Hello,

We sell to outdoor shops and trade counters, and we'd like our own folding pliers multitool. Our customers are campers, fitters and site crews who want one tool in the pocket all day, in rain, sweat and sea air. We expect to sell 100,000 a year. It is a mid-priced product: cost matters, but not at the expense of safe locks.

Folded, it should be no more than 115 mm long, 42 mm wide and 30 mm thick, including whatever holds it on a trouser pocket with a hem of up to 2 mm. It should weigh no more than 300 g.

The pliers need fine tips that open at least 25 mm. They must take a hard squeeze of 300 N without bending, and cut 1.6 mm medium-hard steel wire by hand. The cutting edges wear first, so owners must be able to renew them.

Besides the pliers we need a knife with at least 60 mm of edge, a saw with at least 60 mm of teeth, a file, scissors that reopen by themselves, an awl, a can opener, a hooked cutter for cord, a slotted driver with a 0.8 x 4 mm tip to ISO 2380, and a cross driver for PH1 and PH2 screws to ISO 8764. Knife, saw, file and scissors are used most, and must open without unfolding the pliers.

Every folding tool must lock open and hold against 50 N pressed on its back at the tip. One finger must release any lock with no more than 25 N.

Regards,
Purchasing

**Design reasoning**

**What the hand asks of it**

The palm centres about 70 mm behind each handle's pivot, which puts its push about 85 mm from the jaw rivet. At 300 N:
- the tips, 46 mm from the rivet, press with 300 x 85 / 46 = 550 N;
- a wire 10 mm from the rivet sees 300 x 85 / 10 = 2.55 kN, and the rivet carries that plus the hand's 300 N, about 2.85 kN;
- each handle puts 300 x 70 = 21 N m into its joint with the jaw.

A 50 N push on the back of an 84 mm tool is 4.2 N m at its lock. On a 45 mm tool it is 2.25 N m.

**Where nine tools and a pair of pliers go**

1. *Four long tools outside, five short ones inside.* All nine could share two inner channels. Five 2 mm tools with 0.5 mm washers need only 13 mm, so this would be thinner. But the folded jaws leave little depth beside them for long tools, and the channels face each other, so nothing in them can open until the pliers unfold. Knife, saw, file and scissors therefore lie in troughs outside the channel walls, on the head pivots. The short tools turn on the tail pivots.

2. *The section follows from the stack.* The jaws are 8 mm thick in an 8.2 mm channel. Each 3 mm trough holds a 2 mm tool and two 0.5 mm washers. With 1 mm sheet, the handle is 8.2 + 2 x (1 + 3 + 1) = 18.2 mm thick.

3. *Jaws of 46 mm.* Folded, they reach 60 mm from the head pivots, which lie 90 mm from the tail pivots. The needle noses taper past the ends of the 37 to 45 mm short tools. A longer nose would take their room.

**Pliers that fold and still take 300 N**

4. *Handle from one blank.* Each channel wall is folded back on itself to form the trough. Separate outer plates would add four pieces. The folds also face the palm with the pliers out. Two 5 mm rounds over 70 mm give 0.4 MPa, where two bare 1 mm edges would give 2.1 MPa.

5. *The squeeze goes through the web's end.* The end of the web butts on a shoulder of the jaw, about 8.5 mm from the pivot: 21 N m / 8.5 mm = 2.5 kN, or about 340 MPa on 0.9 x 8 mm. The barrel carries the same force in double shear, about 110 MPa where it is bored for its screw.

6. *Half-lapped jaws on a 5.94 mm rivet.* At 2.85 kN the rivet sees 103 MPa in shear. The jaws are 420 stainless at 50 HRC, which resists both rust and wear.

7. *A leaf spring holds each handle.* It presses on a cam with two flats on the jaw's tang, so the handle stays open or folded whatever the screw's tension.

8. *Separate cutters.* Edges ground into the jaws would save four pieces, but worn edges would scrap the pliers. Two 440C stainless inserts at nearly 60 HRC sit in pockets whose walls take the load. O1 tool steel would cost less, but needs oil to keep from rusting. One screw holds each.

**Two kinds of lock**

9. *Long tools: a leaf cut in the channel wall.* Separate lock plates would also fit, at about 27.7 mm overall, but add four stampings. The leaf is 1 x 4.6 mm and 28.3 mm long. It springs 0.6 mm behind the tool's heel, onto a 9 degree ramp that takes up play. A 1.2 mm ball in the leaf draws the tool shut.

10. *Short tools: one latch for the whole pack.* Three 2 mm tools and four washers fill 8 mm of the 8.2 mm channel, so there is no room for a leaf beside each. A rocking latch drops a tapered lip 1.2 mm into a notch in every base. Keyed washers stop one tool dragging out the next. The price of a shared latch is that a tool locks only while its neighbours are fully open or fully shut. Pulling out a neighbour therefore unlocks an open tool, which falls short of the brief. This stays open: does the buyer accept it, or must each short tool get its own lock?

11. *Opening from outside.* Knife, saw and file have thumb studs. The scissors open by the pad that also works their lever, and a wire hairpin reopens them.

**How each family is made at 100,000 tools a year**

- Jaws: investment cast, hardened, lap faces ground, bores honed.
- Handles: progressive die, keyed holes broached, 46 HRC. This asks for one sheet thickness and 1.5 mm bend radii.
- Knife, saw, awl, hook cutter, can opener, flat driver and both scissor blades: blanked 420, hardened to 50 to 55 HRC, edges ground. The scissor body's recess is milled soft.
- File: blanked, teeth broached soft, then hardened. The courses run straight off the edges.
- Cross driver, latches and thumb pad: metal injection moulded.
- Inserts: blanked 440C, hardened, ground.
- Barrels, screws, studs, pins and rivets: cold headed.
- Leaf springs and clip: stamped, formed soft, hardened.
- Scissor spring: bent 301 wire.
- Washers: stamped, in phosphor bronze beside the long tools and 304 beside the short ones. Tail spacers: sintered stainless.
- Bought: two M2.5 x 5 button-head screws in the style of ISO 7380 and four 1.2 mm balls.

**Order of assembly**

1. Screw in the inserts, lap the jaws, set the rivet.
2. Rivet the spring's eye and the pad, then join the scissors. Rivet the studs into knife, saw and file.
3. Press the balls into each handle, rivet in the leaf springs, then fit the latch and its pin.
4. Slide in the tail spacers. Stack short tools and keyed washers on a slave pin, insert the pack, and push the tail barrel through. On one handle the clip is hooked on the barrel first. Fit the tail screw.
5. Press each jaw tang into its channel, slide in washers and long tools, and fit the head barrel and screw.
6. Set the tension with threadlocker, oil the pivots, and try every lock and a wire cut.

**Check against the brief**

The model that follows doesn't have the sunk latch pads called for below, and it can't be released without them.

- Folded length: met, 104 mm over the clip. Width: met, about 38 mm over the latch pads. Thickness: met, 25.7 mm from clip to screw head.
- Mass: met, 270 g.
- Tip opening: met, 2 x 46 x sin 18.5° = 29 mm.
- 300 N squeeze: to be tested. I estimate 690 MPa in tension at the jaw's worst notch and 1240 MPa in compression in one corner, against a yield of about 1400.
- 1.6 mm wire: to be tested. At 700 MPa shear strength it needs 1.4 kN, which 300 N gives up to 18 mm from the rivet. The last millimetre of edge falls just short, so the instructions must place such wire nearer the rivet. The trial must also show that the 440C edges stand up to the wire.
- Renewable cutters: met, one screw each.
- Knife edge and saw teeth: met, 71 and 66 mm.
- Long tools open with the pliers folded: met.
- Scissors reopen: to be tested. The spring must beat friction that I can only estimate.
- Slotted tip: to be tested for its fit to ISO 2380. It is 0.8 x 4 mm with its corners ground square, as corners rounded by 0.4 mm would leave only 3.2 mm of edge.
- Cross driver: missed, as its point is neither size in ISO 8764. The 1.9 mm point is a compromise between PH1's 1.3 mm and PH2's 2.3 mm, so its seat in both screws is to be tested, and the 4 mm shank is no full PH2 tip and isn't rated for full PH2 torque. Does the buyer accept one shared point, or should this be a true PH1 tip and PH2 a loose driver, as both packs of short tools are full?
- File, awl, can opener and hook cutter: to be tested on metal, leather, cans and cord.
- 50 N on an open tool: missed on the short tools, which a hard grip on a latch pad or pulling out a neighbour can release, and to be tested on the long ones. The lock leaf should buckle near 1.93 kN. Bearing about 3.2 mm from the pivot, that is 6.2 N m, or 73 N at 84 mm. A leaf 3.6 mm wide would hold 57 N, which is a thin margin. Both sums take a central load, but the heel meets only 0.6 mm of the leaf's 1 mm, so the added bending and any slip on the oiled ramp must be worked out before release. On a short tool the latch's lip sees about 380 N, which is to be tested too.
- Release force: to be tested. I estimate 15 N at the leaf's tip, but 20 N 5 mm behind it, where a finger has room beside the open tool. For that the leaf is set to spring 1.45 mm past its release point, where one 3.6 mm wide could have 1.85 mm. This leaves 0.85 mm of travel for wear instead of 1.25 mm. The latch should take 9 N at the pad's far end and 14 N in the middle, but about 25 N at the edge nearest its pin.
- Pocket hem: to be tested.
- Rain and salt: to be tested. The tool is stainless nearly throughout, including the inserts, whose 440C costs more than blackened O1 but doesn't depend on oil.
- Cost: not costed, so whether it suits a mid-priced tool isn't shown until pieces, tooling and assembly are priced.

Two weak spots remain. The latch pads stand about 1 mm proud so that a thumb finds them, so a hard grip right on one can release a short tool. They must be sunk below the handle's back, with the walls cut lower, and a thumb must still push them about 2 mm further in. That takes the room of the latch springs under them, and the folded hook cutter already lies close over one spring. Pad, spring and hook therefore have to be worked out together, then tried both in a hard grip and by thumb. The handle, latch and scissor springs work close to their limits, so the first lot is cycled on a rig.

design.py (build123d, millimetres) builds the pieces and their assembly, and ends with product, the parts list, where each made piece names the folder of its shop programs. Its other words: bodies: what moves as one, the first standing still; joins: how the copies of a body hold; joints: a tree, each at 0 in the pose drawn; stops: copies that meet at the end of a range; followers: pushed along until they touch; springs: their two ends; order: each copy with the way it comes from, and how far; show: about six seconds of the product at work; stands: false if it is held, hung or bolted down; limbs: a latch, tab or flap that bends as part of its piece; yearly: how many are made in a year; spec: the ratings, loads, sizes and flows of such a product. Part 1 of 2:

FILE: design.py
from math import acos, asin, atan2, cos, degrees, dist, hypot, radians, sin, sqrt, tan

from build123d import *


def polar(r, angle, about=(0, 0)):
    return about[0] + r * cos(radians(angle)), about[1] + r * sin(radians(angle))


def turned(point, angle):
    return polar(hypot(*point), degrees(atan2(point[1], point[0])) + angle)


def arc(r, start, end):
    """The corners of an outline that runs round the origin from one angle to another."""
    step = (end - start) / 4
    return [polar(r, start), *[(*polar(r / cos(radians(step)), start + k * step), r - 0.01) for k in (1, 3)], polar(r, end)]


# Outlines are lists of corners, (x, y) or (x, y, radius). Bevels are (edge, z, angle), with the metal left of the edge.

# Jaw: shut, it points along y from the rivet
JAW_OPEN, JAW_LENGTH, HUB_R, NOSE_START, BACK_CHAMFER = 18.5, 46, 8.9, 19, 0.8
JAW_HALF, NOSE_HALF, INSERT_T = 4, 1.5, 1.8  # thicknesses
PAD_R, PAD_END, RELIEF = 8.4, 17.3, 0.5  # the lap bears on a ground pad, clear of the cast floor round it
TANG_PIVOT, SPLAY = (9.5, -14.4), 7
TANG_R, TANG_FLAT, TANG_LEAN = 5.6, 4.4, 5  # a cam with two flats, on which the handle spring draws the handle open and folded
JAW_RIVET = (6, 7.5, JAW_HALF, 0.06)  # hole, head, half its length, play
FINE_PITCH, FINE_DEPTH, FINE_TEETH, GRIP_GAP = 1, 0.35, 14, 0.1  # the tips meet first
COARSE_PITCH, COARSE_DEPTH, COARSE_CRESTS = 2.2, 0.9, (-0.3, -1.4, -2.1, -2.3, -1.9)
JAW_BACK = [(-2.2, JAW_LENGTH), (-14.2, 10)]
FLANK = [(10.2, 2.4), (12, -5.4)]
POCKET_X, POCKET_Y, INSERT_SCREW, INSERT_HOLE, INSERT_THREAD = -8.6, 18.8, (-5.4, 14.2), 3, 2.5
INSERT = [(0, HUB_R + 0.4, 0.4), (0, 11, 0.5), (0.7, 11.8, 0.5), (0.9, POCKET_Y, 0.5), (-1.5, 20.3, 0.4), (-2.6, POCKET_Y, 1.4), (POCKET_X, POCKET_Y, 2.2), (POCKET_X, HUB_R + 0.4, 0.5)]
INSERT_BEVELS = [([(0.6, 8), (0.95, 22)], INSERT_T / 2 - 0.1, -55)]

# Handle: x runs from the head pivot to the tail, y from the web to the folds
SHEET, BEND_R, CHANNEL, TROUGH = 1, 1.5, 2 * JAW_HALF + 0.2, 3  # thicknesses
WALL_Z, COVER_Z = CHANNEL / 2 + SHEET, CHANNEL / 2 + SHEET + TROUGH
WEB_Y, WEB_START, WEB_END, BEND_END = -9, -1.3, 55, 58
WALL_Y, FOLD_Y, FOLD_START, FOLD_END = WEB_Y + SHEET + BEND_R, 5.7, -3.9, 89.5
TAIL, TAIL_END, LATCH_PIN, PAD_STOP = (90, 0.8), 96.5, (78.3, -5.55), -6.1
LATCH_RIVET = (3, 3.5, WALL_Z, 0.06)  # the pin's ends are spread 0.25 a side to hold in the thin walls
EAR_Y, EAR_R, WALL_EAR = 8.6, 4, 7.4  # folded, the handles meet with the ears of their covers
FOLD = 180 - SPLAY + degrees(atan2(TANG_PIVOT[0] - EAR_Y, TAIL_END - EAR_R))
tail_corners = lambda ear: [(TAIL_END, -7, 5), (TAIL_END, -0.7, 0.5), (94.8, -0.7, 0.5), (94.8, 2.3, 0.5), (TAIL_END, 2.3, 0.5), (TAIL_END, ear, EAR_R),
                            (91, ear, 0.8), (91, FOLD_Y, 0.6), (FOLD_END, FOLD_Y)]
WALL_TAIL = [(BEND_END, WALL_Y), (BEND_END + 0.6, PAD_STOP, 1), (72.8, PAD_STOP, 1), (75.3, -8.6, 2), (79.3, -8.6, 2), (81.5, -7, 2), *tail_corners(WALL_EAR)]
WALL_HEAD = [(FOLD_START, FOLD_Y), (-6.3, FOLD_Y - 0.2, 2), (-6.3, WALL_Y + 0.3, 4.5), (WEB_START, WALL_Y)]
COVER = [(FOLD_START, FOLD_Y), (FOLD_START, 5.6), (4, 5.6, 20), (16.5, 2.2, 20), (41.5, 1.6, 5), (46.5, -6, 5), (71, -5.8, 1.5), (73.6, -2.2, 3),
         (82.8, -2.2, 4), (86.8, -7.5, 4), *tail_corners(EAR_Y)]
LEAF_TIP, LEAF_ROOT, LEAF_EDGES, SLOT = 5.2, 35, (-4.1, 0.5), 1
LEAF_SLOT = [(LEAF_ROOT, LEAF_EDGES[0], 0.45), (LEAF_TIP, LEAF_EDGES[0], 0.2), (LEAF_TIP, LEAF_EDGES[1], 0.2), (LEAF_ROOT, LEAF_EDGES[1], 0.45),
             (LEAF_ROOT, LEAF_EDGES[1] + SLOT, 0.45), (4, LEAF_EDGES[1] + SLOT, 0.7), (4, LEAF_EDGES[0] - SLOT, 0.7), (LEAF_ROOT, LEAF_EDGES[0] - SLOT, 0.45)]
LEAF_HINGE, LEAF_FREE = LEAF_ROOT - 1.5, 3.4  # unloaded, it stands so many degrees beyond where it sits
BALL_D, BALL_PROUD, DETENT = 1.2, 0.25, (7.8, -1.8)
DIMPLE, DIMPLE_D, DIMPLE_DEPTH = turned(DETENT, -1.3), 1, 0.5  # the ball bears on its rim and draws the tool shut

# Leaf springs, riveted inside the web: in the handle's frame
SPRING_T, SPRING_W, SPRING_R, NOSE_R = 1.2, 5, 10, 3
SPRING_Y, SPRING_RIVET = WEB_Y + SHEET + SPRING_T / 2, (1.6, 2.2, (SHEET + SPRING_T) / 2, 0.1)
HANDLE_SPRING_AT, HANDLE_SPRING_ROOT, NOSE_OFFSET, NOSE_CURL, NOSE_PRELOAD = 26, (20.5, SPRING_Y), 3.1, 46, 0.65  # its nose lies off the middle of the tang's flat
NOSE = polar(NOSE_OFFSET, -TANG_LEAN, polar(TANG_FLAT + NOSE_R, -90 - TANG_LEAN))
NOSE_ARM, NOSE_MID = dist(NOSE, HANDLE_SPRING_ROOT), NOSE_R - SPRING_T / 2
NOSE_RISE = degrees(asin(NOSE_MID / NOSE_ARM) + asin((NOSE[1] - SPRING_Y) / NOSE_ARM))
NOSE_CORNER = polar(NOSE_MID / cos(radians(NOSE_CURL / 2)), 90 - NOSE_RISE + NOSE_CURL / 2, NOSE)
HANDLE_SPRING = [(HANDLE_SPRING_AT + 2.5, SPRING_Y), HANDLE_SPRING_ROOT, NOSE_CORNER, polar(2.3, 180 - NOSE_RISE + NOSE_CURL, NOSE_CORNER)]
HANDLE_SPRING_SIDE = [(HANDLE_SPRING[0][0], SPRING_W / 2), (HANDLE_SPRING_ROOT[0] - 1, SPRING_W / 2, 10), (-1, 0.9)]  # its arm tapers to the nose
NOSE_LIFT = degrees((TANG_R + NOSE_R - hypot(*NOSE)) / -NOSE[1] * hypot(*NOSE) / NOSE_ARM)
SPRING_AT, SPRING_ROOT, SPRING_BENT, SPRING_FREE = 35, (45, SPRING_Y), 4.2, -1.8  # the latch's spring, bent off the web by the lifted latch, and unloaded
SPRING_PATH = [(SPRING_AT - 6, SPRING_Y), SPRING_ROOT, polar(24.3, SPRING_BENT, SPRING_ROOT)]
SPRING_SIDE = [(SPRING_PATH[0][0], SPRING_W / 2), (SPRING_AT + 3, SPRING_W / 2, 2), (SPRING_AT + 6, 1.7, 8), (70, 0.9)]  # wide round its rivet, with a slender arm that does the bending
SPRING_TOUCH = polar(SPRING_T / 2, SPRING_BENT - 90, polar(-1, SPRING_BENT, SPRING_PATH[-1]))

# Pivots
PIVOT_HOLE, BARREL_D, BARREL_FLATS, KEY_FLATS, LEAD_IN = 5, 4.96, 4.4, 4.45, (0.5, 0.25)
THREAD, SCREW_LENGTH, THREAD_DEPTH, MOUTH = 3, 7, 8.5, (3.1, 1.3)  # the barrel's mouth clears the run-out of the screw's thread
BIG_HEAD, SMALL_HEAD = (11, 2.5, 1.1), (9, 1.5, 0.9)  # diameter, height, chamfer
HEAD_BARREL, RECESS = 16.4, (5.2, 0.7)  # it carries the whole stack, and ends in a recess of the screw's head with 0.5 to take up
TAIL_BARREL, SHOULDER = 16.7, (4.9, 0.9)  # it ends in the spacer, with or without the clip; the screw's shoulder carries the cover
TAIL_KEY = Pos(*TAIL) * Rot(0, 0, 90)  # the tail barrel's flats lie across the handle
SOCKET_D, SOCKET_DEPTH = 2.4, 1  # T8, its lobes drawn with straight flanks
WASHER_D, WASHER_T, SPACER_D, SPACER_T = 9, 0.5, 8, TROUGH - 0.1
WASHER_TAB = 2.4  # it lies in the notch at the handle's end, where a comb holds it while the barrel goes in
STUD_R, STUD_H, STUD_AT, STUD_SOCKET = 2.4, 2.4, (19, -4.8), 1.75
STUD_HEAD = [(STUD_R, 0), (STUD_R, STUD_H - 1.2), (STUD_R - 0.7, STUD_H), (0, STUD_H)]
STUD_HOLE, STUD_TAIL, STUD_LENGTH, STUD_PLAY = 2.5, 3.2, 1.75, 0.1  # riveted, below the tool's inner face
stud_rivet = lambda thickness: (STUD_HOLE, STUD_TAIL + 2 * (thickness - STUD_LENGTH), thickness / 2, STUD_PLAY)

# Long tools: shut, they lie in the handle's frame, with z = 0 in the middle of their thickness
BLADE = 2
BLADE_Z = WALL_Z + WASHER_T + BLADE / 2
LEAF_SET = degrees(atan2(WASHER_T - BALL_PROUD, LEAF_HINGE - DETENT[0]))
SPINE, HEEL, KICK = -8.8, -LEAF_TIP - 0.35, FOLD_Y + sqrt(TROUGH ** 2 - BLADE ** 2) / 2  # the leaf blocks the heel, the kick rests in the fold
RAMP, LEAF_COVER = 9, 0.6  # the heel is ground to gauge: the leaf meets it so far on, and has 0.85 more in which to wedge out the pivot's play and wear
LEAF_LOCKED = degrees(asin((WASHER_T + LEAF_COVER) / (LEAF_HINGE - LEAF_TIP))) - LEAF_SET
LEAF_REACH = LEAF_HINGE + turned((LEAF_TIP - LEAF_HINGE, SHEET / 2 + (LEAF_HINGE - LEAF_TIP) * tan(radians(LEAF_SET))), -LEAF_LOCKED)[0]
RAMP_X = -LEAF_REACH - (BLADE - LEAF_COVER) * tan(radians(RAMP))
heel_ramp = lambda inner: ([(RAMP_X, 7), (RAMP_X, -7)], -inner * BLADE / 2, inner * (90 - RAMP))
TANG = [(9.8, 4.2, 1), (8.9, KICK, 1), (6.5, KICK, 1), (4, 6.3, 5), (-2, 6.3, 3), (HEEL, 3.9, 1), (HEEL, -6.3, 5), (-FOLD_START, -6.3, 0.4), (-FOLD_START, SPINE, 0.6)]
FILE = [*TANG, (13.5, SPINE, 10), (27, -8, 40), (81.3, -9, 1.2), (81, -7, 0.5), (80.2, -6.1, 0.5), (84.2, -4.2, 0.6), (82.2, -0.3, 0.6), (78.4, 0.2, 5),
        (14, 5.3, 1), (12.6, 4.1, 1)]
FILE_STEP, FILE_FACE = 13.6, -0.85
FILE_CUTS = [(15.7, 1.1, 58, 20, 0.35, 1.02), (19, 1.5, 42, -30, 0.25, 0.3)]  # first tooth, pitch, count, slant, depth, width of the gullet; broached, not chisel-cut
FILE_BEVELS = [([(86.2, -8), (80.5, 3)], 0.2, -20)]
SAW_PITCH, SAW_TEETH, SAW_DEPTH, SAW_START, SAW_SLOPE, SAW_FACE, SAW_STEP = 3.9, 17, 2.1, (14.7, 5.4), -1.6, 0.75, 10
saw_edge = lambda tooth, up: polar(up, 90, polar(tooth * SAW_PITCH / 2, SAW_SLOPE, SAW_START))
SAW = [*TANG, (10, SPINE, 10), (27, -7.2, 40), (81.5, -5.6, 1), (81.7, -4.3, 0.3), (80.6, -3, 0.4), (83.3, -1.8, 3), (84.6, 0.7, 0.3), (82.5, 1.1, 0.3),
       *[saw_edge(k / 2, -1 * (k % 2)) for k in range(4 * SAW_TEETH, -1, -1)], (12, 4.2, 1)]
SAW_FLANK = degrees(atan2(SAW_FACE + BLADE / 2, SAW_DEPTH * cos(atan2(SAW_DEPTH, SAW_PITCH / 2))))
SAW_ROWS = [[saw_edge(k, 0.1 + SAW_DEPTH * ((k + row + 1) % 2)) for k in range(2 * SAW_TEETH - row, row - 1, -1)] for row in (0, 1)]
SAW_BEVELS = [(SAW_ROWS[0], -BLADE / 2, SAW_FLANK), (SAW_ROWS[1], SAW_FACE, -SAW_FLANK), ([(23, -9), (86, -10.8)], -0.15, -4)]  # two rows of teeth; it tapers from their roots to its back
KNIFE_EDGE = [(83.7, 2.8), (55, 5.8), (13, 5.8)]
KNIFE = [*TANG, (40, SPINE, 60), (58, -8.2, 40), (72, -6.6, 5), *KNIFE_EDGE, (12, 4.2, 0.8)]
KNIFE_BEVELS = [(edge, side * z, side * angle) for side in (1, -1) for edge, z, angle in
                (([(86, 4.4), (13, 6.8)], 0.25, 4.2), ([(86.5, 2.5), *KNIFE_EDGE[1:]], 0.02, 18), ([(46, -10), (76, -5.9)], 0.35, 25))]  # flat, edge, swedge

# Scissors: the body in the long tools' frame; the moving blade and its pad about the rivet, stowed
SCISSOR_PIVOT = (49.7, -1)
SCISSOR_BODY = [*TANG, (41, SPINE, 15), (54, -5.4, 3), (56.3, -3.1, 0.5), (79.6, -0.1, 0.3), (72.8, 4.8, 5), (56, 5.2, 30), (37, 4.8, 6), (29, 1.5, 6), (10.7, 1.5, 1.5)]
SCISSOR_BODY_BEVELS = [([(56.3, -3.1), (82.7, 0.3)], 0, 48), ([(82, 3.6), (51, 8.8)], 0.55, 8)]  # edge, swedge
SPRING_ROOM, ROOM_FLOOR, ROOM_R, STOP_BLOCK = ((9.2, -7.6), (41.6, 10)), 0.2, 2, (48.3, -5.6)  # the block stops the moving blade both ways
LEVER_T, LEVER_OUT, LEVER_SPARE, SCISSOR_OPEN = 1.1, 7.8, 0.85, 15  # degrees from stowed to where the points cross, to the stop behind, and on from there to open
SEAT_Y = -0.3  # the lever's edge, on which the spring bears
SCISSOR_BLADE = [(31.6, 5.65, 1.2), (5.6, 2.1, 1), (2.5, 5.9, 3), (-10, 4.6, 20), (-22, 2.9, 20), (-36, 3, 1.6), (-36, SEAT_Y, 1.6), (-7.6, SEAT_Y, 1), (-7, -4.52, 0.6),
                 (0.55, -4.3, 0.3), (0.8, -5.75, 0.5), (12.7, -3.8, 20), (31.8, 1.3, 1.5)]
SCISSOR_BLADE_BEVELS = [([(33.8, 5.95), (6.3, 2.2)], 0, -48)]
SCISSOR_RIVET, RIVET_TAIL, END_PLAY = (3.5, 4.6, BLADE / 2, 0.1), (2.5, 3.5, LEVER_T / 2, 0.05), 0.02  # the body turns on the rivet's shoulder
PAD = [(-36.2, 3.25, 2), (-36.2, -0.85, 2), (-22, -0.85, 10), (-16, -2.2, 5), (-9.7, -2.2, 1), (-9.7, 2.1, 1.5)]  # the cover's edge shuts the lever by it; its front keeps the spring in
PAD_H, PAD_PEGS, PAD_PEG, PAD_GROOVES = 2.9, [(-32, 1.35), (-15, 1.3)], (1.6, 2.2, LEVER_T / 2, 0.05), [(-31 + 2 * k, 3.15 - 0.087 * k) for k in range(5)]
WIRE_D, EYE, EYE_R, EYE_TURN, EYE_RIVET = 1, (39, -5), 2, 280, (3, 4, BLADE / 2, 0.1)  # a hairpin: a riveted eye, a loop on the rib, an arm under the lever
LOOP, LOOP_R, WIRE_Z = (11.8, -5.1), 2, ROOM_FLOOR - WIRE_D / 2
WIRE_DROP = degrees(asin((EYE_R + LOOP_R) / dist(EYE, LOOP)) + atan2(EYE[1] - LOOP[1], EYE[0] - LOOP[0]))
WIRE_LEG = sqrt(dist(EYE, LOOP) ** 2 - (EYE_R + LOOP_R) ** 2)
WIRE_TOUCH = tuple(Vector(SCISSOR_PIVOT) + Vector(turned((-11.3, SEAT_Y), -LEVER_OUT)))[:2]
WIRE_ARM = sqrt(dist(WIRE_TOUCH, LOOP) ** 2 - (LOOP_R + WIRE_D / 2) ** 2)
WIRE_RISE = degrees(atan2(WIRE_TOUCH[1] - LOOP[1], WIRE_TOUCH[0] - LOOP[0]) - atan2(LOOP_R + WIRE_D / 2, WIRE_ARM))

# Short tools: open, they point along x from the tail pivot
CAM_R, CAM_FLAT, NOTCH, BOSS_R, LIP_R = 6.5, 5.3, (-1.8, 0.7), 2.5, 0.3
TAPER, NOTCH_FLOOR = (-2, 8), CAM_FLAT - 0.5  # the lip wedges between the notch's flanks and never reaches its floor
flank = lambda k, r: (NOTCH[k] + (r - CAM_FLAT) * tan(radians(TAPER[k])), -r)
SHUT, SHUT_RAMP, SEAT = 181.2, 20, 0.15  # the lip's corner bears on this slope and draws a tool shut; it lies deeper there than in an open tool
SHUT_R = turned((LIP_R - NOTCH[1], CAM_FLAT - SEAT + LIP_R), SHUT_RAMP + 180 - SHUT)[1] - LIP_R
SHUT_FOOT = (SHUT_R - NOTCH_FLOOR * cos(radians(SHUT_RAMP))) / sin(radians(SHUT_RAMP)), NOTCH_FLOOR
REACH = (TAIL[0] - LATCH_PIN[0], TAIL[1] - LATCH_PIN[1])
REST = turned(REACH, 180 - SHUT)[1] - BOSS_R - 0.02  # shut, a tool rests on the latch's boss
BASE = [(13.3, REST, 1.5), (9, REST, 2), (5, SHUT_FOOT[1], 2), (*SHUT_FOOT, 0.5),
        *arc(CAM_R, 90 - SHUT_RAMP + degrees(acos(SHUT_R / CAM_R)), 270 + degrees(asin(flank(0, CAM_R)[0] / CAM_R))),
        (*flank(0, NOTCH_FLOOR), 0.2), (*flank(1, NOTCH_FLOOR), 0.2), (*flank(1, 7), 0.4)]
AWL = [*BASE, (14, -8.2, 1.5), (15.2, -6.4, 0.6), (11.6, -2.9, 1), (15.5, -1.6, 3), (39.5, -0.5, 15), (44.8, 1.3), (33, 4.9, 12), (17, 4.6, 3)]
AWL_EYE, AWL_EYE_SIZE = (29.4, 2), (5.2, 2.7)
AWL_BEVELS = [([(46.4, 0.8), (33.3, 4.8)], -0.9, 35)]  # on its rear face
HOOK_EYE, HOOK_R, HOOK_BEVEL = (37.3, 3.2), 2.05, 45
HOOK = [*BASE, (15.5, -8.1, 1), (17.1, -7.4, 0.4), (15.2, -5, 1), (15.9, -2.2, 1.5), (18.6, -2.2, 2), (23.4, -3.4, 4), (44.5, -1.15, 0.6), (45, 2.1, 1), (41.6, 5.1, 6),
        (37.4, 6.2, 0.2), (39.5, 3.9, 2), (38.7, 1.3, 1.4), (34.5, 1.6, 8), (19.8, 4.6, 10), (15.3, 5.7, 1)]
OPENER = [*BASE, (12.9, -8.1, 0.3), (11.7, -4.8, 1), (12.9, -3.9, 1), (16.2, -5.9, 4), (25.3, -8.1, 2), (36, -1.6, 6), (37.1, 3.6, 0.4), (35.3, 2.6, 2), (29.5, -1.9, 8),
          (24.8, -4.1, 3), (16.6, -1.7, 1), (16.5, 1.9, 1.5), (21.6, 3.1, 0.3), (20.3, 4.5, 1), (16.5, 5.6, 2)]
OPENER_BEVELS = [([(38.3, 4.95), (29.5, -1.9)], -0.9, 40)]  # on its rear face
FLAT_DRIVER = [*BASE, (17.3, -8.3, 1), (15.3, -5.1, 1), (16.3, -3.2, 1.2), (18.6, -3.3, 2), (23, -5.1, 3), (42.4, -2), (42.4, 2), (24.2, 3.7, 2),
               (20.4, 2, 1), (18.2, 4.8, 1), (15, 5.5, 1)]
FLAT_DRIVER_BEVELS = [([(42.4, -5), (42.4, 5)], side * 0.4, side * 8) for side in (1, -1)] + [([(25, 4.1), (20.9, 2.2)], -0.3, 55)]  # tip, wire stripper
CROSS_T, CROSS_SHANK, CROSS_TIP, CROSS_POINT, CROSS_CONE, CROSS_WING, CROSS_FLUTE = 4.5, 4, 42.5, 1.9, 26.5, 0.55, 7
CROSS_DRIVER = [*BASE, (15, -8.3, 0.5), (13.3, -6.2, 1), (13, -3.3, 1), (18, -CROSS_SHANK / 2, 5), (CROSS_TIP, -CROSS_SHANK / 2), (CROSS_TIP, CROSS_SHANK / 2),
                (24.5, CROSS_SHANK / 2, 6), (19, REST + 0.2, 6)]
CROSS_RECESS, CROSS_MARK, CROSS_MARK_D = [(9, 2.2, 0.6), (9, -2.6, 0.6), (27, 0.6, 0.6)], 32.2, 2.6

# Latch: locked, about its pin
LATCH_W, LATCH_HOLE, LIP = CHANNEL - 0.3, 3, REACH[1] - CAM_FLAT
LATCH_SPARE, PAD_START = 1.5, -7  # pressed so many degrees past the cams, the pad lands on the walls
LATCH_LIFT, LATCH_SEAT = degrees(asin((CAM_R + LIP) / hypot(*REACH)) - atan2(REACH[1], REACH[0])), degrees(SEAT / REACH[0])
LATCH_HEEL = turned((SPRING_TOUCH[0] - LATCH_PIN[0], SPRING_TOUCH[1] - LATCH_PIN[1]), LATCH_LIFT)

lip = lambda k, r, corner: (REACH[0] + flank(k, r)[0], REACH[1] - r, corner)
LATCH = [(-18, -4.6, 0.5), (-2, -3.1, 5), lip(1, 8.15, 0.6), lip(1, CAM_FLAT, LIP_R), lip(0, CAM_FLAT, LIP_R), lip(0, 6.65, 0.2),
         (0, 0.3), (-3, -1.2), (-8.5, -2.1), LATCH_HEEL, (-11.5, -2.3), (-18.2, -3.5, 0.4)]
RIB_START, RIB_PITCH, RIB_SLOPE, RIBS, RIB_GAP = (-16.3, -4.55), 2.1, 5.4, 6, 1

# Pocket clip: about the tail pivot, on the face of the handle
CLIP_T, CLIP_R, FOOT_HALF = 0.8, 1.2, 4.4  # the foot hooks sideways over the barrel, under its head
TAB_HALF, TAB_ROOT, TAB_END = 1.2, -4.5, -6.9  # its tab dips into a slot of the cover

CLIP_SLOT = [(TAIL[0] + x, TAIL[1] + side * (TAB_HALF + 0.15), 0.4) for x, side in ((TAB_ROOT, 1), (TAB_END - 0.1, 1), (TAB_END - 0.1, -1), (TAB_ROOT, -1))]
CLIP_PATH = [(-6.4, -0.6), (-5.2, 0.4), (7.3, 0.4), (7.3, 5.6), (-1, 5.6), (-4.6, 4.4), (-38.5, 2.6), (-43, 0.25), (-48, 2.2), (-50.5, 2.2)]  # heights
CLIP_SIDE = [(5.6, 3.4), (3.5, 4.7, 3), (-2, 4.7, 3), (-4.6, 3.1, 3), (-9, 3, 6), (-16.4, 5, 4), (-28, 3.1, 30), (-50.5, 3.4, 2.5)]
CLIP_FOOT = [CLIP_SIDE[0], (3.5, FOOT_HALF, 1.5), (KEY_FLATS / 2, FOOT_HALF, 0.5), (KEY_FLATS / 2, -PIVOT_HOLE / 2, 1.5), (-KEY_FLATS / 2, -PIVOT_HOLE / 2, 1.5),
             (-KEY_FLATS / 2, FOOT_HALF, 0.5), (-4, FOOT_HALF, 1), (-4, TAB_HALF, 0.4), (TAB_END, TAB_HALF), (TAB_END, -TAB_HALF), (-4, -TAB_HALF, 0.4),
             (-4, -FOOT_HALF, 1), (3.5, -FOOT_HALF, 1.5), (CLIP_SIDE[0][0], -CLIP_SIDE[0][1])]

OUT = {"file": 26.7, "saw": 25, "knife": 16, "scissors": 15.7, "awl": 25.7, "hook": 62.2, "opener": 86.7, "flat driver": 56, "cross driver": 82.4}


def outline(corners):
    with BuildSketch() as sketch:
        with BuildLine():
            FilletPolyline([c[:2] for c in corners], radius=[c[2] if len(c) > 2 else 0 for c in corners], close=True)
        make_face()
    return sketch.sketch


def mirrored(side):
    """One side of an outline that is symmetric about x, and the way back along the other."""
    return [*side, *[(c[0], -c[1], *c[2:]) for c in reversed(side)]]


def strip(path, thickness, radius):
    """The section of a sheet that is bent along a path."""
    with BuildSketch() as sketch:
        with BuildLine() as middle:
            FilletPolyline(path, radius=radius + thickness / 2)
        trace(middle.line, line_width=thickness)
    return sketch.sketch


def wheel(edge, z, angle):
    """What the grinding wheel takes off along an edge, mitred at its corners."""
    side, slope = (1 if angle > 0 else -1), tan(radians(angle))
    width = (side * BLADE / 2 + side * 0.1 - z) / slope
    left = [(Vector(b) - Vector(a)).normalized().rotate(Axis.Z, 90) for a, b in zip(edge, edge[1:])]
    mitres = [(a + b) / (1 + a.dot(b)) for a, b in zip([left[0], *left], [*left, left[-1]])]
    sections = [Wire.make_polygon([Vector(*p, z + up * slope) + m * inward for inward, up in ((-0.5, -0.5), (width, width), (-0.5, width))]) for p, m in zip(edge, mitres)]
    return Solid.make_loft(sections, ruled=True)


def rivet_seat(rivet):
    CounterSinkHole(rivet[0] / 2, rivet[1] / 2, depth=2 * rivet[2] + 1, counter_sink_angle=90)


def keyed(d, flats):
    with BuildSketch() as sketch:
        Circle(d / 2)
        Rectangle(d + 1, flats, mode=Mode.INTERSECT)
    return sketch.sketch


def jaw_outline():
    on_tang = lambda u, v, *r: (*polar(v, SPLAY, polar(u, SPLAY - 90, TANG_PIVOT)), *r)
    middle = degrees(atan2(NOSE[1], NOSE[0])) + FOLD / 2
    corner = -90 - TANG_LEAN + degrees(acos(TANG_FLAT / (TANG_R + 0.015)))
    start, end = ((*polar(TANG_R + 0.015, angle), 0.6) for angle in (corner, 2 * middle - corner))
    cam = [(WEB_START, start[1] + (start[0] - WEB_START) * tan(radians(TANG_LEAN)), 0.6), start, *arc(TANG_R, corner + 4, 2 * middle - corner - 4)[1:-1], end,
           (*polar(2.2, 2 * middle + 180 + TANG_LEAN, end), 1), (-6, 4.1, 4)]
    grip = JAW_LENGTH - FINE_TEETH * FINE_PITCH
    coarse = [p for k, x in enumerate(COARSE_CRESTS) for p in ((x, grip - 0.6 - k * COARSE_PITCH), (x - COARSE_DEPTH - 0.3 * (k < 2), grip - 0.6 - (k + 0.5) * COARSE_PITCH))]
    fine = [(-FINE_DEPTH * (k % 2) - GRIP_GAP * k / FINE_TEETH / 2, JAW_LENGTH - k * FINE_PITCH / 2) for k in range(2 * FINE_TEETH + 1)]
    return [*JAW_BACK, (-11.2, -1.8, 12), (-5.8, -HUB_R - 0.3, 8), (0.3, -HUB_R - 0.3, 1.2), on_tang(WEB_START, WEB_Y + 0.1), *[on_tang(*c) for c in cam],
            FLANK[1], (*FLANK[0], 2), (3.4, HUB_R, 8), (-2.4, HUB_R, 0.8), (-1.6, 11.6, 1), (-1.6, 20.4), *coarse[::-1], *fine[::-1]]


def make_jaw():
    heel = [turned((-x, y), -2 * JAW_OPEN) for x, y in FLANK]  # the other jaw's flank stops here when they are open
    (x0, y0), (x1, y1) = heel
    on_heel = lambda x: (x, y0 + (y1 - y0) * (x - x0) / (x1 - x0))
    with BuildPart() as lap:  # half lap, and the insert's pocket
        with BuildSketch(Plane.XY.offset(RELIEF)):
            add(outline([(-0.6, 22), (-2.6, POCKET_Y, 1.4), (POCKET_X, POCKET_Y, 2), (*on_heel(POCKET_X), 0.5), on_heel(-18), (-18, -11), (3.5, -11, 10), (17, -4.5), (17, 22)]))
        extrude(amount=-2 * JAW_HALF)
        fillet(lap.edges().group_by(Axis.Z)[-1], RELIEF)
        with BuildSketch():
            Circle(PAD_R)
            add(outline([(0, 0), (0, PAD_END), (POCKET_X + RELIEF + 0.1, PAD_END, 1), (POCKET_X + RELIEF + 0.1, 0)]))
        extrude(amount=RELIEF, mode=Mode.SUBTRACT)
    with BuildPart() as jaw:
        with BuildSketch():
            add(outline(jaw_outline()))
        extrude(amount=JAW_HALF, both=True)
        add(lap.part, mode=Mode.SUBTRACT)
        with BuildSketch(Plane.YZ):  # needle nose
            add(outline([(NOSE_START, JAW_HALF), (JAW_LENGTH, NOSE_HALF), (JAW_LENGTH + 1, NOSE_HALF), (JAW_LENGTH + 1, JAW_HALF)]))
            mirror(about=Plane.XZ)
        extrude(amount=20, both=True, mode=Mode.SUBTRACT)
        back = jaw.faces().filter_by(GeomType.PLANE).sort_by_distance((Vector(JAW_BACK[0]) + Vector(JAW_BACK[1])) / 2)[0]
        chamfer([e for e in back.edges() if abs(e.center().Z) > 1], BACK_CHAMFER)
        with Locations((0, 0, JAW_HALF)):
            rivet_seat(JAW_RIVET)
        with Locations(TANG_PIVOT):
            Hole(PIVOT_HOLE / 2)
        with Locations(INSERT_SCREW):
            Hole(INSERT_THREAD / 2)
    return jaw.part


def make_cutter_insert():
    with BuildPart() as insert:
        with BuildSketch():
            add(outline(INSERT))
            with Locations(INSERT_SCREW):
                Circle(INSERT_HOLE / 2, mode=Mode.SUBTRACT)
        extrude(amount=INSERT_T / 2, both=True)
        add(wheel(*INSERT_BEVELS[0]), mode=Mode.SUBTRACT)
    return insert.part


def rivet(hole, head, half, play):
    """Countersunk, and set flush on both faces."""
    r = (hole - play) / 2
    with BuildPart() as pin:
        with BuildSketch(Plane.XZ):
            add(outline([(0, -half), (head / 2, -half), (r, head / 2 - r - half), (r, half - head / 2 + r), (head / 2, half), (0, half)]))
        revolve(axis=Axis.Z)
    return pin.part


def make_jaw_rivet():
    return rivet(*JAW_RIVET)


def make_scissor_rivet():
    """Its shoulder seats on the moving blade, in which its tail is set."""
    r, tail = ((hole - play) / 2 for hole, _, _, play in (SCISSOR_RIVET, RIVET_TAIL))
    head, foot = SCISSOR_RIVET[1] / 2 - END_PLAY, RIVET_TAIL[1] / 2
    with BuildPart() as pin:
        with BuildSketch(Plane.XZ):
            add(outline([(0, -LEVER_T), (foot, -LEVER_T), (tail, foot - tail - LEVER_T), (tail, 0), (r, 0), (r, BLADE / 2 - head + r), (head, BLADE / 2), (0, BLADE / 2)]))
        revolve(axis=Axis.Z)
    return pin.part


def make_eye_rivet():
    return rivet(*EYE_RIVET)


def make_latch_pin():
    return rivet(*LATCH_RIVET)


def make_spring_rivet():
    return rivet(*SPRING_RIVET)


def make_handle():
    with BuildPart() as handle:
        with BuildSketch(Plane.YZ.offset(WEB_START)):  # web
            add(strip([(WEB_Y + SHEET / 2, 0), (WEB_Y + SHEET / 2, WALL_Z - SHEET / 2), (WALL_Y + 0.2, WALL_Z - SHEET / 2)], SHEET, BEND_R))
        extrude(amount=BEND_END - WEB_START)
        bend_axis = (WEB_END, WALL_Y, CHANNEL / 2 - BEND_R)
        with BuildSketch(Plane.YZ.offset(WEB_END).shift_origin(bend_axis)) as notch:  # the web ends at the latch, and its bends run out on a slope
            Rectangle(CHANNEL / 2, CHANNEL / 2, align=Align.MAX)
        extrude(amount=BEND_END - WEB_END, mode=Mode.SUBTRACT)
        add(Solid.extrude_linear_with_rotation(notch.sketch.face(), bend_axis, (BEND_END - WEB_END, 0, 0), -90), mode=Mode.SUBTRACT)
        with BuildSketch(Plane.XY.offset(CHANNEL / 2)):  # wall
            add(outline([*WALL_TAIL, *WALL_HEAD]))
            add(outline(LEAF_SLOT), mode=Mode.SUBTRACT)
            with Locations((0, 0), TAIL_KEY):
                add(keyed(PIVOT_HOLE, KEY_FLATS), mode=Mode.SUBTRACT)
            with Locations((LEAF_TIP, LEAF_EDGES[0])):
                Rectangle(LEAF_HINGE - LEAF_TIP, LEAF_EDGES[1] - LEAF_EDGES[0], align=Align.MIN, mode=Mode.SUBTRACT)
        extrude(amount=SHEET)
        with Locations((*LATCH_PIN, WALL_Z)):
            rivet_seat(LATCH_RIVET)
        with BuildSketch(Plane.XZ.offset(-LEAF_EDGES[1])):  # lock leaf, set outward
            lift = (LEAF_HINGE - LEAF_TIP) * tan(radians(LEAF_SET))
            add(outline([(LEAF_HINGE, WALL_Z - SHEET), (LEAF_HINGE, WALL_Z), (LEAF_TIP, WALL_Z + lift), (LEAF_TIP, WALL_Z - SHEET + lift)]))
        extrude(amount=LEAF_EDGES[1] - LEAF_EDGES[0])
        with Locations((*DETENT, WALL_Z)):
            Cylinder(BALL_D / 2 - 0.025, 3 * SHEET, mode=Mode.SUBTRACT)
        with BuildSketch(Plane.YZ.offset(FOLD_START)):  # fold
            with Locations((FOLD_Y, WALL_Z + TROUGH / 2)):
                Circle(TROUGH / 2 + SHEET)
                Circle(TROUGH / 2, mode=Mode.SUBTRACT)
                Rectangle(TROUGH, 2 * TROUGH, align=(Align.MAX, Align.CENTER), mode=Mode.SUBTRACT)
        extrude(amount=FOLD_END - FOLD_START)
        with BuildSketch(Plane.XY.offset(COVER_Z)):  # cover
            add(outline(COVER))
            with Locations(TAIL):
                Circle(PIVOT_HOLE / 2, mode=Mode.SUBTRACT)
        extrude(amount=SHEET)
        mirror(about=Plane.XY)
        with BuildSketch(Plane.XY.offset(-COVER_Z)):
            add(outline(CLIP_SLOT))
        extrude(amount=-SHEET, mode=Mode.SUBTRACT)
        with Locations([Location((x, WEB_Y, 0), (90, 0, 0)) for x in (HANDLE_SPRING_AT, SPRING_AT)]):
            rivet_seat(SPRING_RIVET)
    return handle.part


def make_latch():
    with BuildPart() as latch:
        with BuildSketch() as side:
            add(outline(LATCH))
            Circle(BOSS_R)
            Circle(LATCH_HOLE / 2, mode=Mode.SUBTRACT)
            with Locations([polar(k * RIB_PITCH, RIB_SLOPE, RIB_START) for k in range(RIBS)]):
                Circle(RIB_GAP / 2, mode=Mode.SUBTRACT)
        extrude(amount=LATCH_W / 2, both=True)
        with BuildSketch():  # the pad is as wide as the walls
            add(side.sketch)
            with Locations(Rot(0, 0, LATCH_LIFT + LATCH_SPARE) * Pos(PAD_START, PAD_STOP - LATCH_PIN[1])):
                Rectangle(15, 5, align=Align.MAX, mode=Mode.INTERSECT)
        extrude(amount=WALL_Z, both=True)
    return latch.part


def leaf(path, side, radius, rivet_at):
    with BuildPart() as spring:
        with BuildSketch():
            add(strip(path, SPRING_T, radius))
        extrude(amount=SPRING_W, both=True)
        with BuildSketch(Plane.XZ):
            add(outline(mirrored(side)))
        extrude(amount=-WEB_Y, mode=Mode.INTERSECT)
        with Locations(Location((rivet_at, SPRING_Y + SPRING_T / 2, 0), (-90, 0, 0))):
            rivet_seat(SPRING_RIVET)
    return spring.part


def make_latch_spring():
    return leaf(SPRING_PATH, SPRING_SIDE, SPRING_R, SPRING_AT)


def make_handle_spring():
    return leaf(HANDLE_SPRING, HANDLE_SPRING_SIDE, NOSE_R - SPRING_T, HANDLE_SPRING_AT)


def socket(d=SOCKET_D):
    return [polar(d / 2 * (1, 1, 0.72, 0.72)[k % 4], 60 * (k // 4) + (-8, 8, 22, 38)[k % 4]) for k in range(24)]


def headed(head, d, length):
    """A chamfered head with its socket on z = 0, and a shank below it."""
    across, height, edge = head
    with BuildPart() as pin:
        Cylinder(across / 2, height, align=(Align.CENTER, Align.CENTER, Align.MIN))
        chamfer(pin.edges().sort_by(Axis.Z)[-1], edge)
        with BuildSketch(Plane.XY.offset(height)):
            add(outline(socket()))
        extrude(amount=-SOCKET_DEPTH, mode=Mode.SUBTRACT)
        Cylinder(d / 2, length, align=(Align.CENTER, Align.CENTER, Align.MAX))
    return pin.part


def barrel(head, length):
    with BuildPart() as pin:
        add(headed(head, BARREL_D, length - LEAD_IN[0]))
        with Locations((0, 0, -length)):
            Cone(BARREL_D / 2 - LEAD_IN[1], BARREL_D / 2, LEAD_IN[0], align=(Align.CENTER, Align.CENTER, Align.MIN))
        with GridLocations(0, BARREL_FLATS + 1, 1, 2):
            Box(BARREL_D, 1, length, align=(Align.CENTER, Align.CENTER, Align.MAX), mode=Mode.SUBTRACT)
        with Locations(Plane.XY.offset(-length).rotated((180, 0, 0))):
            CounterBoreHole(THREAD / 2, MOUTH[0] / 2, MOUTH[1], THREAD_DEPTH)
    return pin.part


def make_head_barrel():
    return barrel(BIG_HEAD, HEAD_BARREL)


def make_tail_barrel():
    return barrel(SMALL_HEAD, TAIL_BARREL)


def make_head_screw():
    with BuildPart() as screw:
        add(headed(BIG_HEAD, THREAD, SCREW_LENGTH))
        with BuildSketch():
            Circle(RECESS[0] / 2)
            Circle(THREAD / 2, mode=Mode.SUBTRACT)
        extrude(amount=RECESS[1], mode=Mode.SUBTRACT)
    return screw.part


def make_tail_screw():
    with BuildPart() as screw:
        add(headed(SMALL_HEAD, THREAD, SCREW_LENGTH))
        Cylinder(SHOULDER[0] / 2, SHOULDER[1], align=(Align.CENTER, Align.CENTER, Align.MAX))
    return screw.part


def make_thumb_stud():
    r = (STUD_HOLE - STUD_PLAY) / 2
    with BuildPart() as stud:
        with BuildSketch(Plane.XZ):
            add(outline([(0, -STUD_LENGTH), (STUD_TAIL / 2, -STUD_LENGTH), (r, STUD_TAIL / 2 - r - STUD_LENGTH), (r, 0), *STUD_HEAD]))
        revolve(axis=Axis.Z)
        with BuildSketch(Plane.XY.offset(STUD_H)):
            add(outline(socket(STUD_SOCKET)))
        extrude(amount=-SOCKET_DEPTH, mode=Mode.SUBTRACT)
    return stud.part


def ring(rim, hole, thickness):
    with BuildPart() as washer:
        with BuildSketch():
            add(rim)
            add(hole, mode=Mode.SUBTRACT)
        extrude(amount=thickness / 2, both=True)
    return washer.part


def tabbed():
    root = degrees(asin(WASHER_TAB / WASHER_D))
    return [*arc(WASHER_D / 2, root - 90, 270 - root), *[(side * WASHER_TAB / 2, TAIL[0] - TAIL_END, 0.4) for side in (-1, 1)]]


def make_blade_washer():
    return ring(Circle(WASHER_D / 2), Circle(PIVOT_HOLE / 2), WASHER_T)


def make_keyed_washer():
    return ring(outline(tabbed()), keyed(PIVOT_HOLE, KEY_FLATS), WASHER_T)


def make_tail_spacer():
    return ring(Circle(SPACER_D / 2), Circle(PIVOT_HOLE / 2), SPACER_T)


def blade(corners, bevels, thickness=BLADE):
    """A flat tool with its pivot hole and its ground edges."""
    with BuildPart() as tool:
        with BuildSketch():
            add(outline(corners))
            Circle(PIVOT_HOLE / 2, mode=Mode.SUBTRACT)
        extrude(amount=thickness / 2, both=True)
        for bevel in bevels:
            add(wheel(*bevel), mode=Mode.SUBTRACT)
    return tool.part


def long_blade(corners, bevels, inner, under_stud=BLADE):
    """With the stud's countersink and the detent's dimple in the face toward the handle (inner: 1 or -1 in z)."""
    with BuildPart() as tool:
        add(blade(corners, bevels))
        if under_stud:
            with Locations(Plane((*STUD_AT, inner * BLADE / 2), z_dir=(0, 0, inner))):
                rivet_seat(stud_rivet(under_stud))
        with Locations((*DIMPLE, inner * BLADE / 2)):
            Cylinder(DIMPLE_D / 2, 2 * DIMPLE_DEPTH, mode=Mode.SUBTRACT)
    return tool.part

def make_file():
    with BuildPart() as file:
        add(long_blade(FILE, [heel_ramp(1), *FILE_BEVELS], 1, BLADE / 2 - FILE_FACE))
        with Locations((FILE_STEP, 0, FILE_FACE)):
            Box(90, 30, BLADE, align=(Align.MIN, Align.CENTER, Align.MAX), mode=Mode.SUBTRACT)
        for first, pitch, count, slant, depth, width in FILE_CUTS:  # each tooth has an upright face toward the tip, and its back runs up to a sharp crest
            with BuildSketch(*[Plane((first + k * pitch, 0, FILE_FACE), x_dir=polar(1, slant), z_dir=polar(1, slant - 90)) for k in range(count)]):
                Polygon((0, -0.1), (width, -0.1), (width, 0), (0, depth), align=None)
            extrude(amount=12, both=True, mode=Mode.SUBTRACT)
    return file.part

def make_saw():
    with BuildPart() as saw:
        add(long_blade(SAW, [heel_ramp(-1), *SAW_BEVELS], -1, BLADE / 2 + SAW_FACE))
        with Locations((SAW_STEP, 0, SAW_FACE)):  # ground thinner than its tang
            Box(90, 30, BLADE, align=(Align.MIN, Align.CENTER, Align.MIN), mode=Mode.SUBTRACT)
    return saw.part


def make_knife():
    return long_blade(KNIFE, [heel_ramp(-1), *KNIFE_BEVELS], -1)


def make_scissor_body():
    (x0, y0), (x1, y1) = SPRING_ROOM
    with BuildPart() as body:
        add(long_blade(SCISSOR_BODY, [heel_ramp(1), *SCISSOR_BODY_BEVELS], 1, 0))
        with BuildSketch():  # the face on which the blades shear
            add(outline([(x1 - ROOM_R, y1), (x1 - ROOM_R, STOP_BLOCK[1]), STOP_BLOCK, (STOP_BLOCK[0], -y1), (85, -y1), (85, y1)]))
        extrude(amount=-BLADE / 2, mode=Mode.SUBTRACT)
        with BuildSketch(Plane.XY.offset(ROOM_FLOOR)):
            add(outline([(x0, y1), (x0, y0, ROOM_R), (x1, y0, ROOM_R), (x1, y1)]))
        extrude(amount=-BLADE, mode=Mode.SUBTRACT)
        for at, seat in ((SCISSOR_PIVOT, SCISSOR_RIVET), (EYE, EYE_RIVET)):
            with Locations((*at, BLADE / 2)):
                rivet_seat(seat)
    return body.part


def make_scissor_blade():  # drawn as it sits; unloaded, its point leans 0.2 toward the body, so that the edges press on each other
    with BuildPart() as moving:
        with BuildSketch():
            add(outline(SCISSOR_BLADE))
        extrude(amount=-LEVER_T)
        with Locations(Location((0, 0, -LEVER_T), (180, 0, 0))):
            rivet_seat(RIVET_TAIL)
        with Locations(PAD_PEGS):
            rivet_seat(PAD_PEG)
        add([wheel(*bevel) for bevel in SCISSOR_BLADE_BEVELS], mode=Mode.SUBTRACT)
    return moving.part


def pad_block():
    with BuildPart() as pad:
        with BuildSketch(Plane.XY.offset(-LEVER_T)):
            add(outline(PAD))
            with Locations(PAD_GROOVES):
                Circle(RIB_GAP / 2, mode=Mode.SUBTRACT)
        extrude(amount=-PAD_H)
    return pad.part


def make_thumb_pad():  # its two pegs are set in the lever
    hole, head, _, play = PAD_PEG
    r = (hole - play) / 2
    with BuildPart() as pad:
        add(pad_block())
        with Locations(PAD_PEGS):
            Cylinder(r, LEVER_T, align=(Align.CENTER, Align.CENTER, Align.MAX))
            Cone(r, head / 2, head / 2 - r, align=(Align.CENTER, Align.CENTER, Align.MAX))
    return pad.part


def make_scissor_spring():
    with BuildPart() as spring:
        with BuildLine():
            eye = CenterArc(EYE, EYE_R, 90 + WIRE_DROP - EYE_TURN, EYE_TURN)
            PolarLine(eye @ 1, WIRE_LEG, 180 + WIRE_DROP)
            loop = CenterArc(LOOP, LOOP_R, WIRE_DROP - 90, WIRE_RISE - WIRE_DROP - 180)
            PolarLine(loop @ 1, WIRE_ARM, WIRE_RISE)
        with BuildSketch(Plane(eye @ 0, z_dir=eye % 0)):
            Circle(WIRE_D / 2)
        sweep()
    return spring.part


def make_awl():
    with BuildPart() as awl:
        add(blade(AWL, AWL_BEVELS))
        with BuildSketch():
            with Locations(AWL_EYE):
                SlotOverall(*AWL_EYE_SIZE)
        extrude(amount=BLADE, both=True, mode=Mode.SUBTRACT)
    return awl.part


def make_hook_cutter():
    with BuildPart() as hook:
        add(blade(HOOK, []))
        with Locations((*HOOK_EYE, BLADE / 2)):  # its throat is ground through to a keen edge
            Cone(HOOK_R + BLADE / tan(radians(HOOK_BEVEL)), HOOK_R, BLADE, align=(Align.CENTER, Align.CENTER, Align.MAX), mode=Mode.SUBTRACT)
    return hook.part


def make_can_opener():
    return blade(OPENER, OPENER_BEVELS)


def make_flat_driver():  # ISO 2380 tip, 0.8 x 4
    return blade(FLAT_DRIVER, FLAT_DRIVER_BEVELS)


def make_cross_driver():
    with BuildPart() as driver:
        add(blade(CROSS_DRIVER, [], CROSS_T))
        with BuildSketch():  # cone
            add(outline([(CROSS_TIP, CROSS_POINT / 2), polar(6, 180 - CROSS_CONE, (CROSS_TIP, CROSS_POINT / 2)), (CROSS_TIP + 1, 4), (CROSS_TIP + 1, CROSS_POINT / 2)]))
        revolve(axis=Axis.X, mode=Mode.SUBTRACT)
        for quarter in range(4):  # flutes
            for x, root in ((CROSS_TIP + 0.1, CROSS_WING / 2), (CROSS_TIP - CROSS_FLUTE / 2, CROSS_WING / 2 + 0.25), (CROSS_TIP - CROSS_FLUTE, CROSS_T / 2)):
                with BuildSketch(Plane.YZ.offset(x).rotated((90 * quarter, 0, 0))):
                    add(outline([(root, root, 0.3), (root + 3, root), (root + 3, root + 3), (root, root + 3)]))
            loft(ruled=True, mode=Mode.SUBTRACT)
        with BuildSketch(Plane.XY.offset(CROSS_T / 2)):  # recess, and ejector mark
            add(outline(CROSS_RECESS))
            with Locations((CROSS_MARK, 0)):
                Circle(CROSS_MARK_D / 2)
        extrude(amount=-0.3, mode=Mode.SUBTRACT)
        add(Pos(0, 0, (CROSS_T - BLADE) / 2) * wheel([flank(1, 7), (16, -8.4)], -0.2, 28), mode=Mode.SUBTRACT)
    return driver.part


def make_pocket_clip():
    with BuildPart() as plan:
        with BuildSketch(Plane.XY.offset(-1)):
            add(outline(mirrored([(9, CLIP_SIDE[0][1]), *CLIP_SIDE])))
        extrude(amount=8)
        with Locations((TAB_END, 0, 0)):
            Box(CLIP_SIDE[0][0] - TAB_END, 12, 3 * CLIP_T, align=(Align.MIN, Align.CENTER, Align.CENTER), mode=Mode.SUBTRACT)
        with BuildSketch():  # foot
            add(outline(CLIP_FOOT))
        extrude(amount=1.5 * CLIP_T, both=True)
    with BuildPart() as clip:
        with BuildSketch(Plane.XZ):
            add(strip(CLIP_PATH, CLIP_T, CLIP_R))
        extrude(amount=6, both=True)
        add(plan.part, mode=Mode.INTERSECT)
    return clip.part


def make_insert_screw():
    with BuildPart() as screw:
        Cylinder(2.35, 1.4, align=(Align.CENTER, Align.CENTER, Align.MIN))
        fillet(screw.edges().sort_by(Axis.Z)[-1], 1.15)
        with BuildSketch(Plane.XY.offset(1.4)):
            RegularPolygon(0.75, 6, major_radius=False)
        extrude(amount=-0.9, mode=Mode.SUBTRACT)
        Cylinder(INSERT_THREAD / 2, 5, align=(Align.CENTER, Align.CENTER, Align.MAX))
    return screw.part


def make_detent_ball():
    with BuildPart() as ball:
        Sphere(BALL_D / 2)
    return ball.part


# Places. The left half is the right half turned over.
HEAD_Z = BLADE_Z + BLADE / 2 + WASHER_T
FACE_Z = COVER_Z + SHEET
OVER = Rot(180, 0, 0)
JAWS = [Pos(0, 0, HEAD_Z + BIG_HEAD[1]) * Rot(0, flip, 0) * Rot(0, 0, JAW_OPEN) for flip in (0, 180)]
RIGHT, LEFT = HANDLES = [jaw * Pos(*TANG_PIVOT) * Rot(0, 0, SPLAY - 90) for jaw in JAWS]
LONG = {name: handle * Pos(0, 0, side * BLADE_Z) * Rot(0, 0, -OUT[name])
        for name, handle, side in (("saw", RIGHT, 1), ("scissors", RIGHT, -1), ("knife", LEFT, 1), ("file", LEFT, -1))}
LEVER = LONG["scissors"] * Pos(*SCISSOR_PIVOT) * Rot(0, 0, -LEVER_OUT)
STEP = BLADE + WASHER_T
SHORT = {name: handle * Pos(*TAIL, z) * Rot(0, 0, 180 - OUT[name]) for name, handle, z in
         (("flat driver", RIGHT, STEP), ("cross driver", RIGHT, -STEP / 2), ("awl", LEFT, -STEP), ("hook", LEFT, 0), ("opener", LEFT, STEP))}
KEYED = [(RIGHT, k * STEP / 2) for k in (-3, 1, 3)] + [(LEFT, k * STEP / 2) for k in (-3, -1, 1, 3)]
BALL_Z = WALL_Z + WASHER_T - BALL_D / 2

if __name__ == "__main__":
    jaw, insert, insert_screw, handle, latch, pin, ball = make_jaw(), make_cutter_insert(), make_insert_screw(), make_handle(), make_latch(), make_latch_pin(), make_detent_ball()
    head_barrel, head_screw, tail_barrel, tail_screw, stud = make_head_barrel(), make_head_screw(), make_tail_barrel(), make_tail_screw(), make_thumb_stud()
    washer, keyed_washer, spacer, spring, spring_rivet = make_blade_washer(), make_keyed_washer(), make_tail_spacer(), make_latch_spring(), make_spring_rivet()
    handle_spring = make_handle_spring()
    assembly = Compound(children=[
        *[at * jaw for at in JAWS],  # Jaw
        JAWS[0] * make_jaw_rivet(),  # Jaw rivet-1
        *[at * Pos(0, 0, -INSERT_T / 2) * insert for at in JAWS],  # Cutter insert
        *[at * Pos(*INSERT_SCREW, -INSERT_T) * OVER * insert_screw for at in JAWS],  # Insert screw
        *[at * handle for at in HANDLES],  # Handle
        *[at * Pos(*DETENT, side * BALL_Z) * ball for at in HANDLES for side in (1, -1)],  # Detent ball
        *[at * Pos(*LATCH_PIN) * Rot(0, 0, -LATCH_LIFT) * latch for at in HANDLES],  # Latch
        *[at * Pos(*LATCH_PIN) * pin for at in HANDLES],  # Latch pin
        *[at * spring for at in HANDLES],  # Latch spring
        *[at * handle_spring for at in HANDLES],  # Handle spring
        *[at * Pos(x, WEB_Y + SPRING_RIVET[2]) * Rot(90, 0, 0) * spring_rivet for x in (SPRING_AT, HANDLE_SPRING_AT) for at in HANDLES],  # Spring rivet
        *[at * Pos(0, 0, -HEAD_Z) * OVER * head_barrel for at in HANDLES],  # Head barrel
        *[at * Pos(0, 0, HEAD_Z) * head_screw for at in HANDLES],  # Head screw
        *[at * TAIL_KEY * Pos(0, 0, -FACE_Z - foot) * OVER * tail_barrel for at, foot in zip(HANDLES, (0, CLIP_T))],  # Tail barrel
        *[at * Pos(*TAIL, FACE_Z) * tail_screw for at in HANDLES],  # Tail screw
        *[at * Pos(0, 0, side * STEP / 2) * washer for at in LONG.values() for side in (1, -1)],  # Blade washer
        *[at * TAIL_KEY * Pos(0, 0, z) * keyed_washer for at, z in KEYED],  # Keyed washer
        *[at * Pos(*TAIL, side * BLADE_Z) * spacer for at in HANDLES for side in (1, -1)],  # Tail spacer
        LEFT * Pos(*TAIL, -FACE_Z) * OVER * make_pocket_clip(),  # Pocket clip-1
        LONG["saw"] * make_saw(),  # Saw-1
        LONG["knife"] * make_knife(),  # Knife-1
        LONG["file"] * make_file(),  # File-1
        LONG["scissors"] * make_scissor_body(),  # Scissor body-1
        LEVER * make_scissor_blade(),  # Scissor blade-1
        LEVER * make_thumb_pad(),  # Thumb pad-1
        LEVER * make_scissor_rivet(),  # Scissor rivet-1
        LONG["scissors"] * Pos(0, 0, WIRE_Z) * make_scissor_spring(),  # Scissor spring-1
        LONG["scissors"] * Pos(*EYE) * OVER * make_eye_rivet(),  # Eye rivet-1
        LONG["saw"] * Pos(*STUD_AT, SAW_FACE) * stud,  # Thumb stud-1
        LONG["knife"] * Pos(*STUD_AT, BLADE / 2) * stud,  # Thumb stud-2
        LONG["file"] * Pos(*STUD_AT, FILE_FACE) * OVER * stud,  # Thumb stud-3
        SHORT["flat driver"] * make_flat_driver(),  # Flat driver-1
        SHORT["cross driver"] * make_cross_driver(),  # Cross driver-1
        SHORT["awl"] * make_awl(),  # Awl-1
        SHORT["hook"] * make_hook_cutter(),  # Hook cutter-1
        SHORT["opener"] * make_can_opener(),  # Can opener-1
    ])


def made(name, material, finish="satin stainless steel", **more):
    return name, {"folder": name.lower().replace(" ", "_"), "material": material, "finish": finish, **more}


def point(at, *xyz):
    return [round(v, 3) for v in (at * Pos(*xyz)).position]


def way(at, *xyz):
    return [round(a - b, 3) for a, b in zip(point(at, *xyz), point(at, 0, 0, 0))]


def hinge(name, on, at, sense, span, **more):
    return {"name": name, "type": "hinge", "on": on, "moves": name, "at": point(at, 0, 0, 0), "axis": way(at, 0, 0, sense), "range": span, **more}


def put(copies, at, *xyz, travel=25):
    return {"put": copies, "from": way(at, *xyz), "travel": travel}


SIDES = ("right", "left")
LONG_TOOLS = [("saw", "Saw-1"), ("scissors", "Scissor body-1"), ("knife", "Knife-1"), ("file", "File-1")]  # two on each handle
STUDS = {"saw": "Thumb stud-1", "knife": "Thumb stud-2", "file": "Thumb stud-3"}
SHORT_TOOLS = [{"cross driver": "Cross driver-1", "flat driver": "Flat driver-1"}, {"awl": "Awl-1", "hook": "Hook cutter-1", "opener": "Can opener-1"}]
KEYED_WASHERS = [[f"Keyed washer-{k}" for k in numbers] for numbers in ((1, 2, 3), (4, 5, 6, 7))]
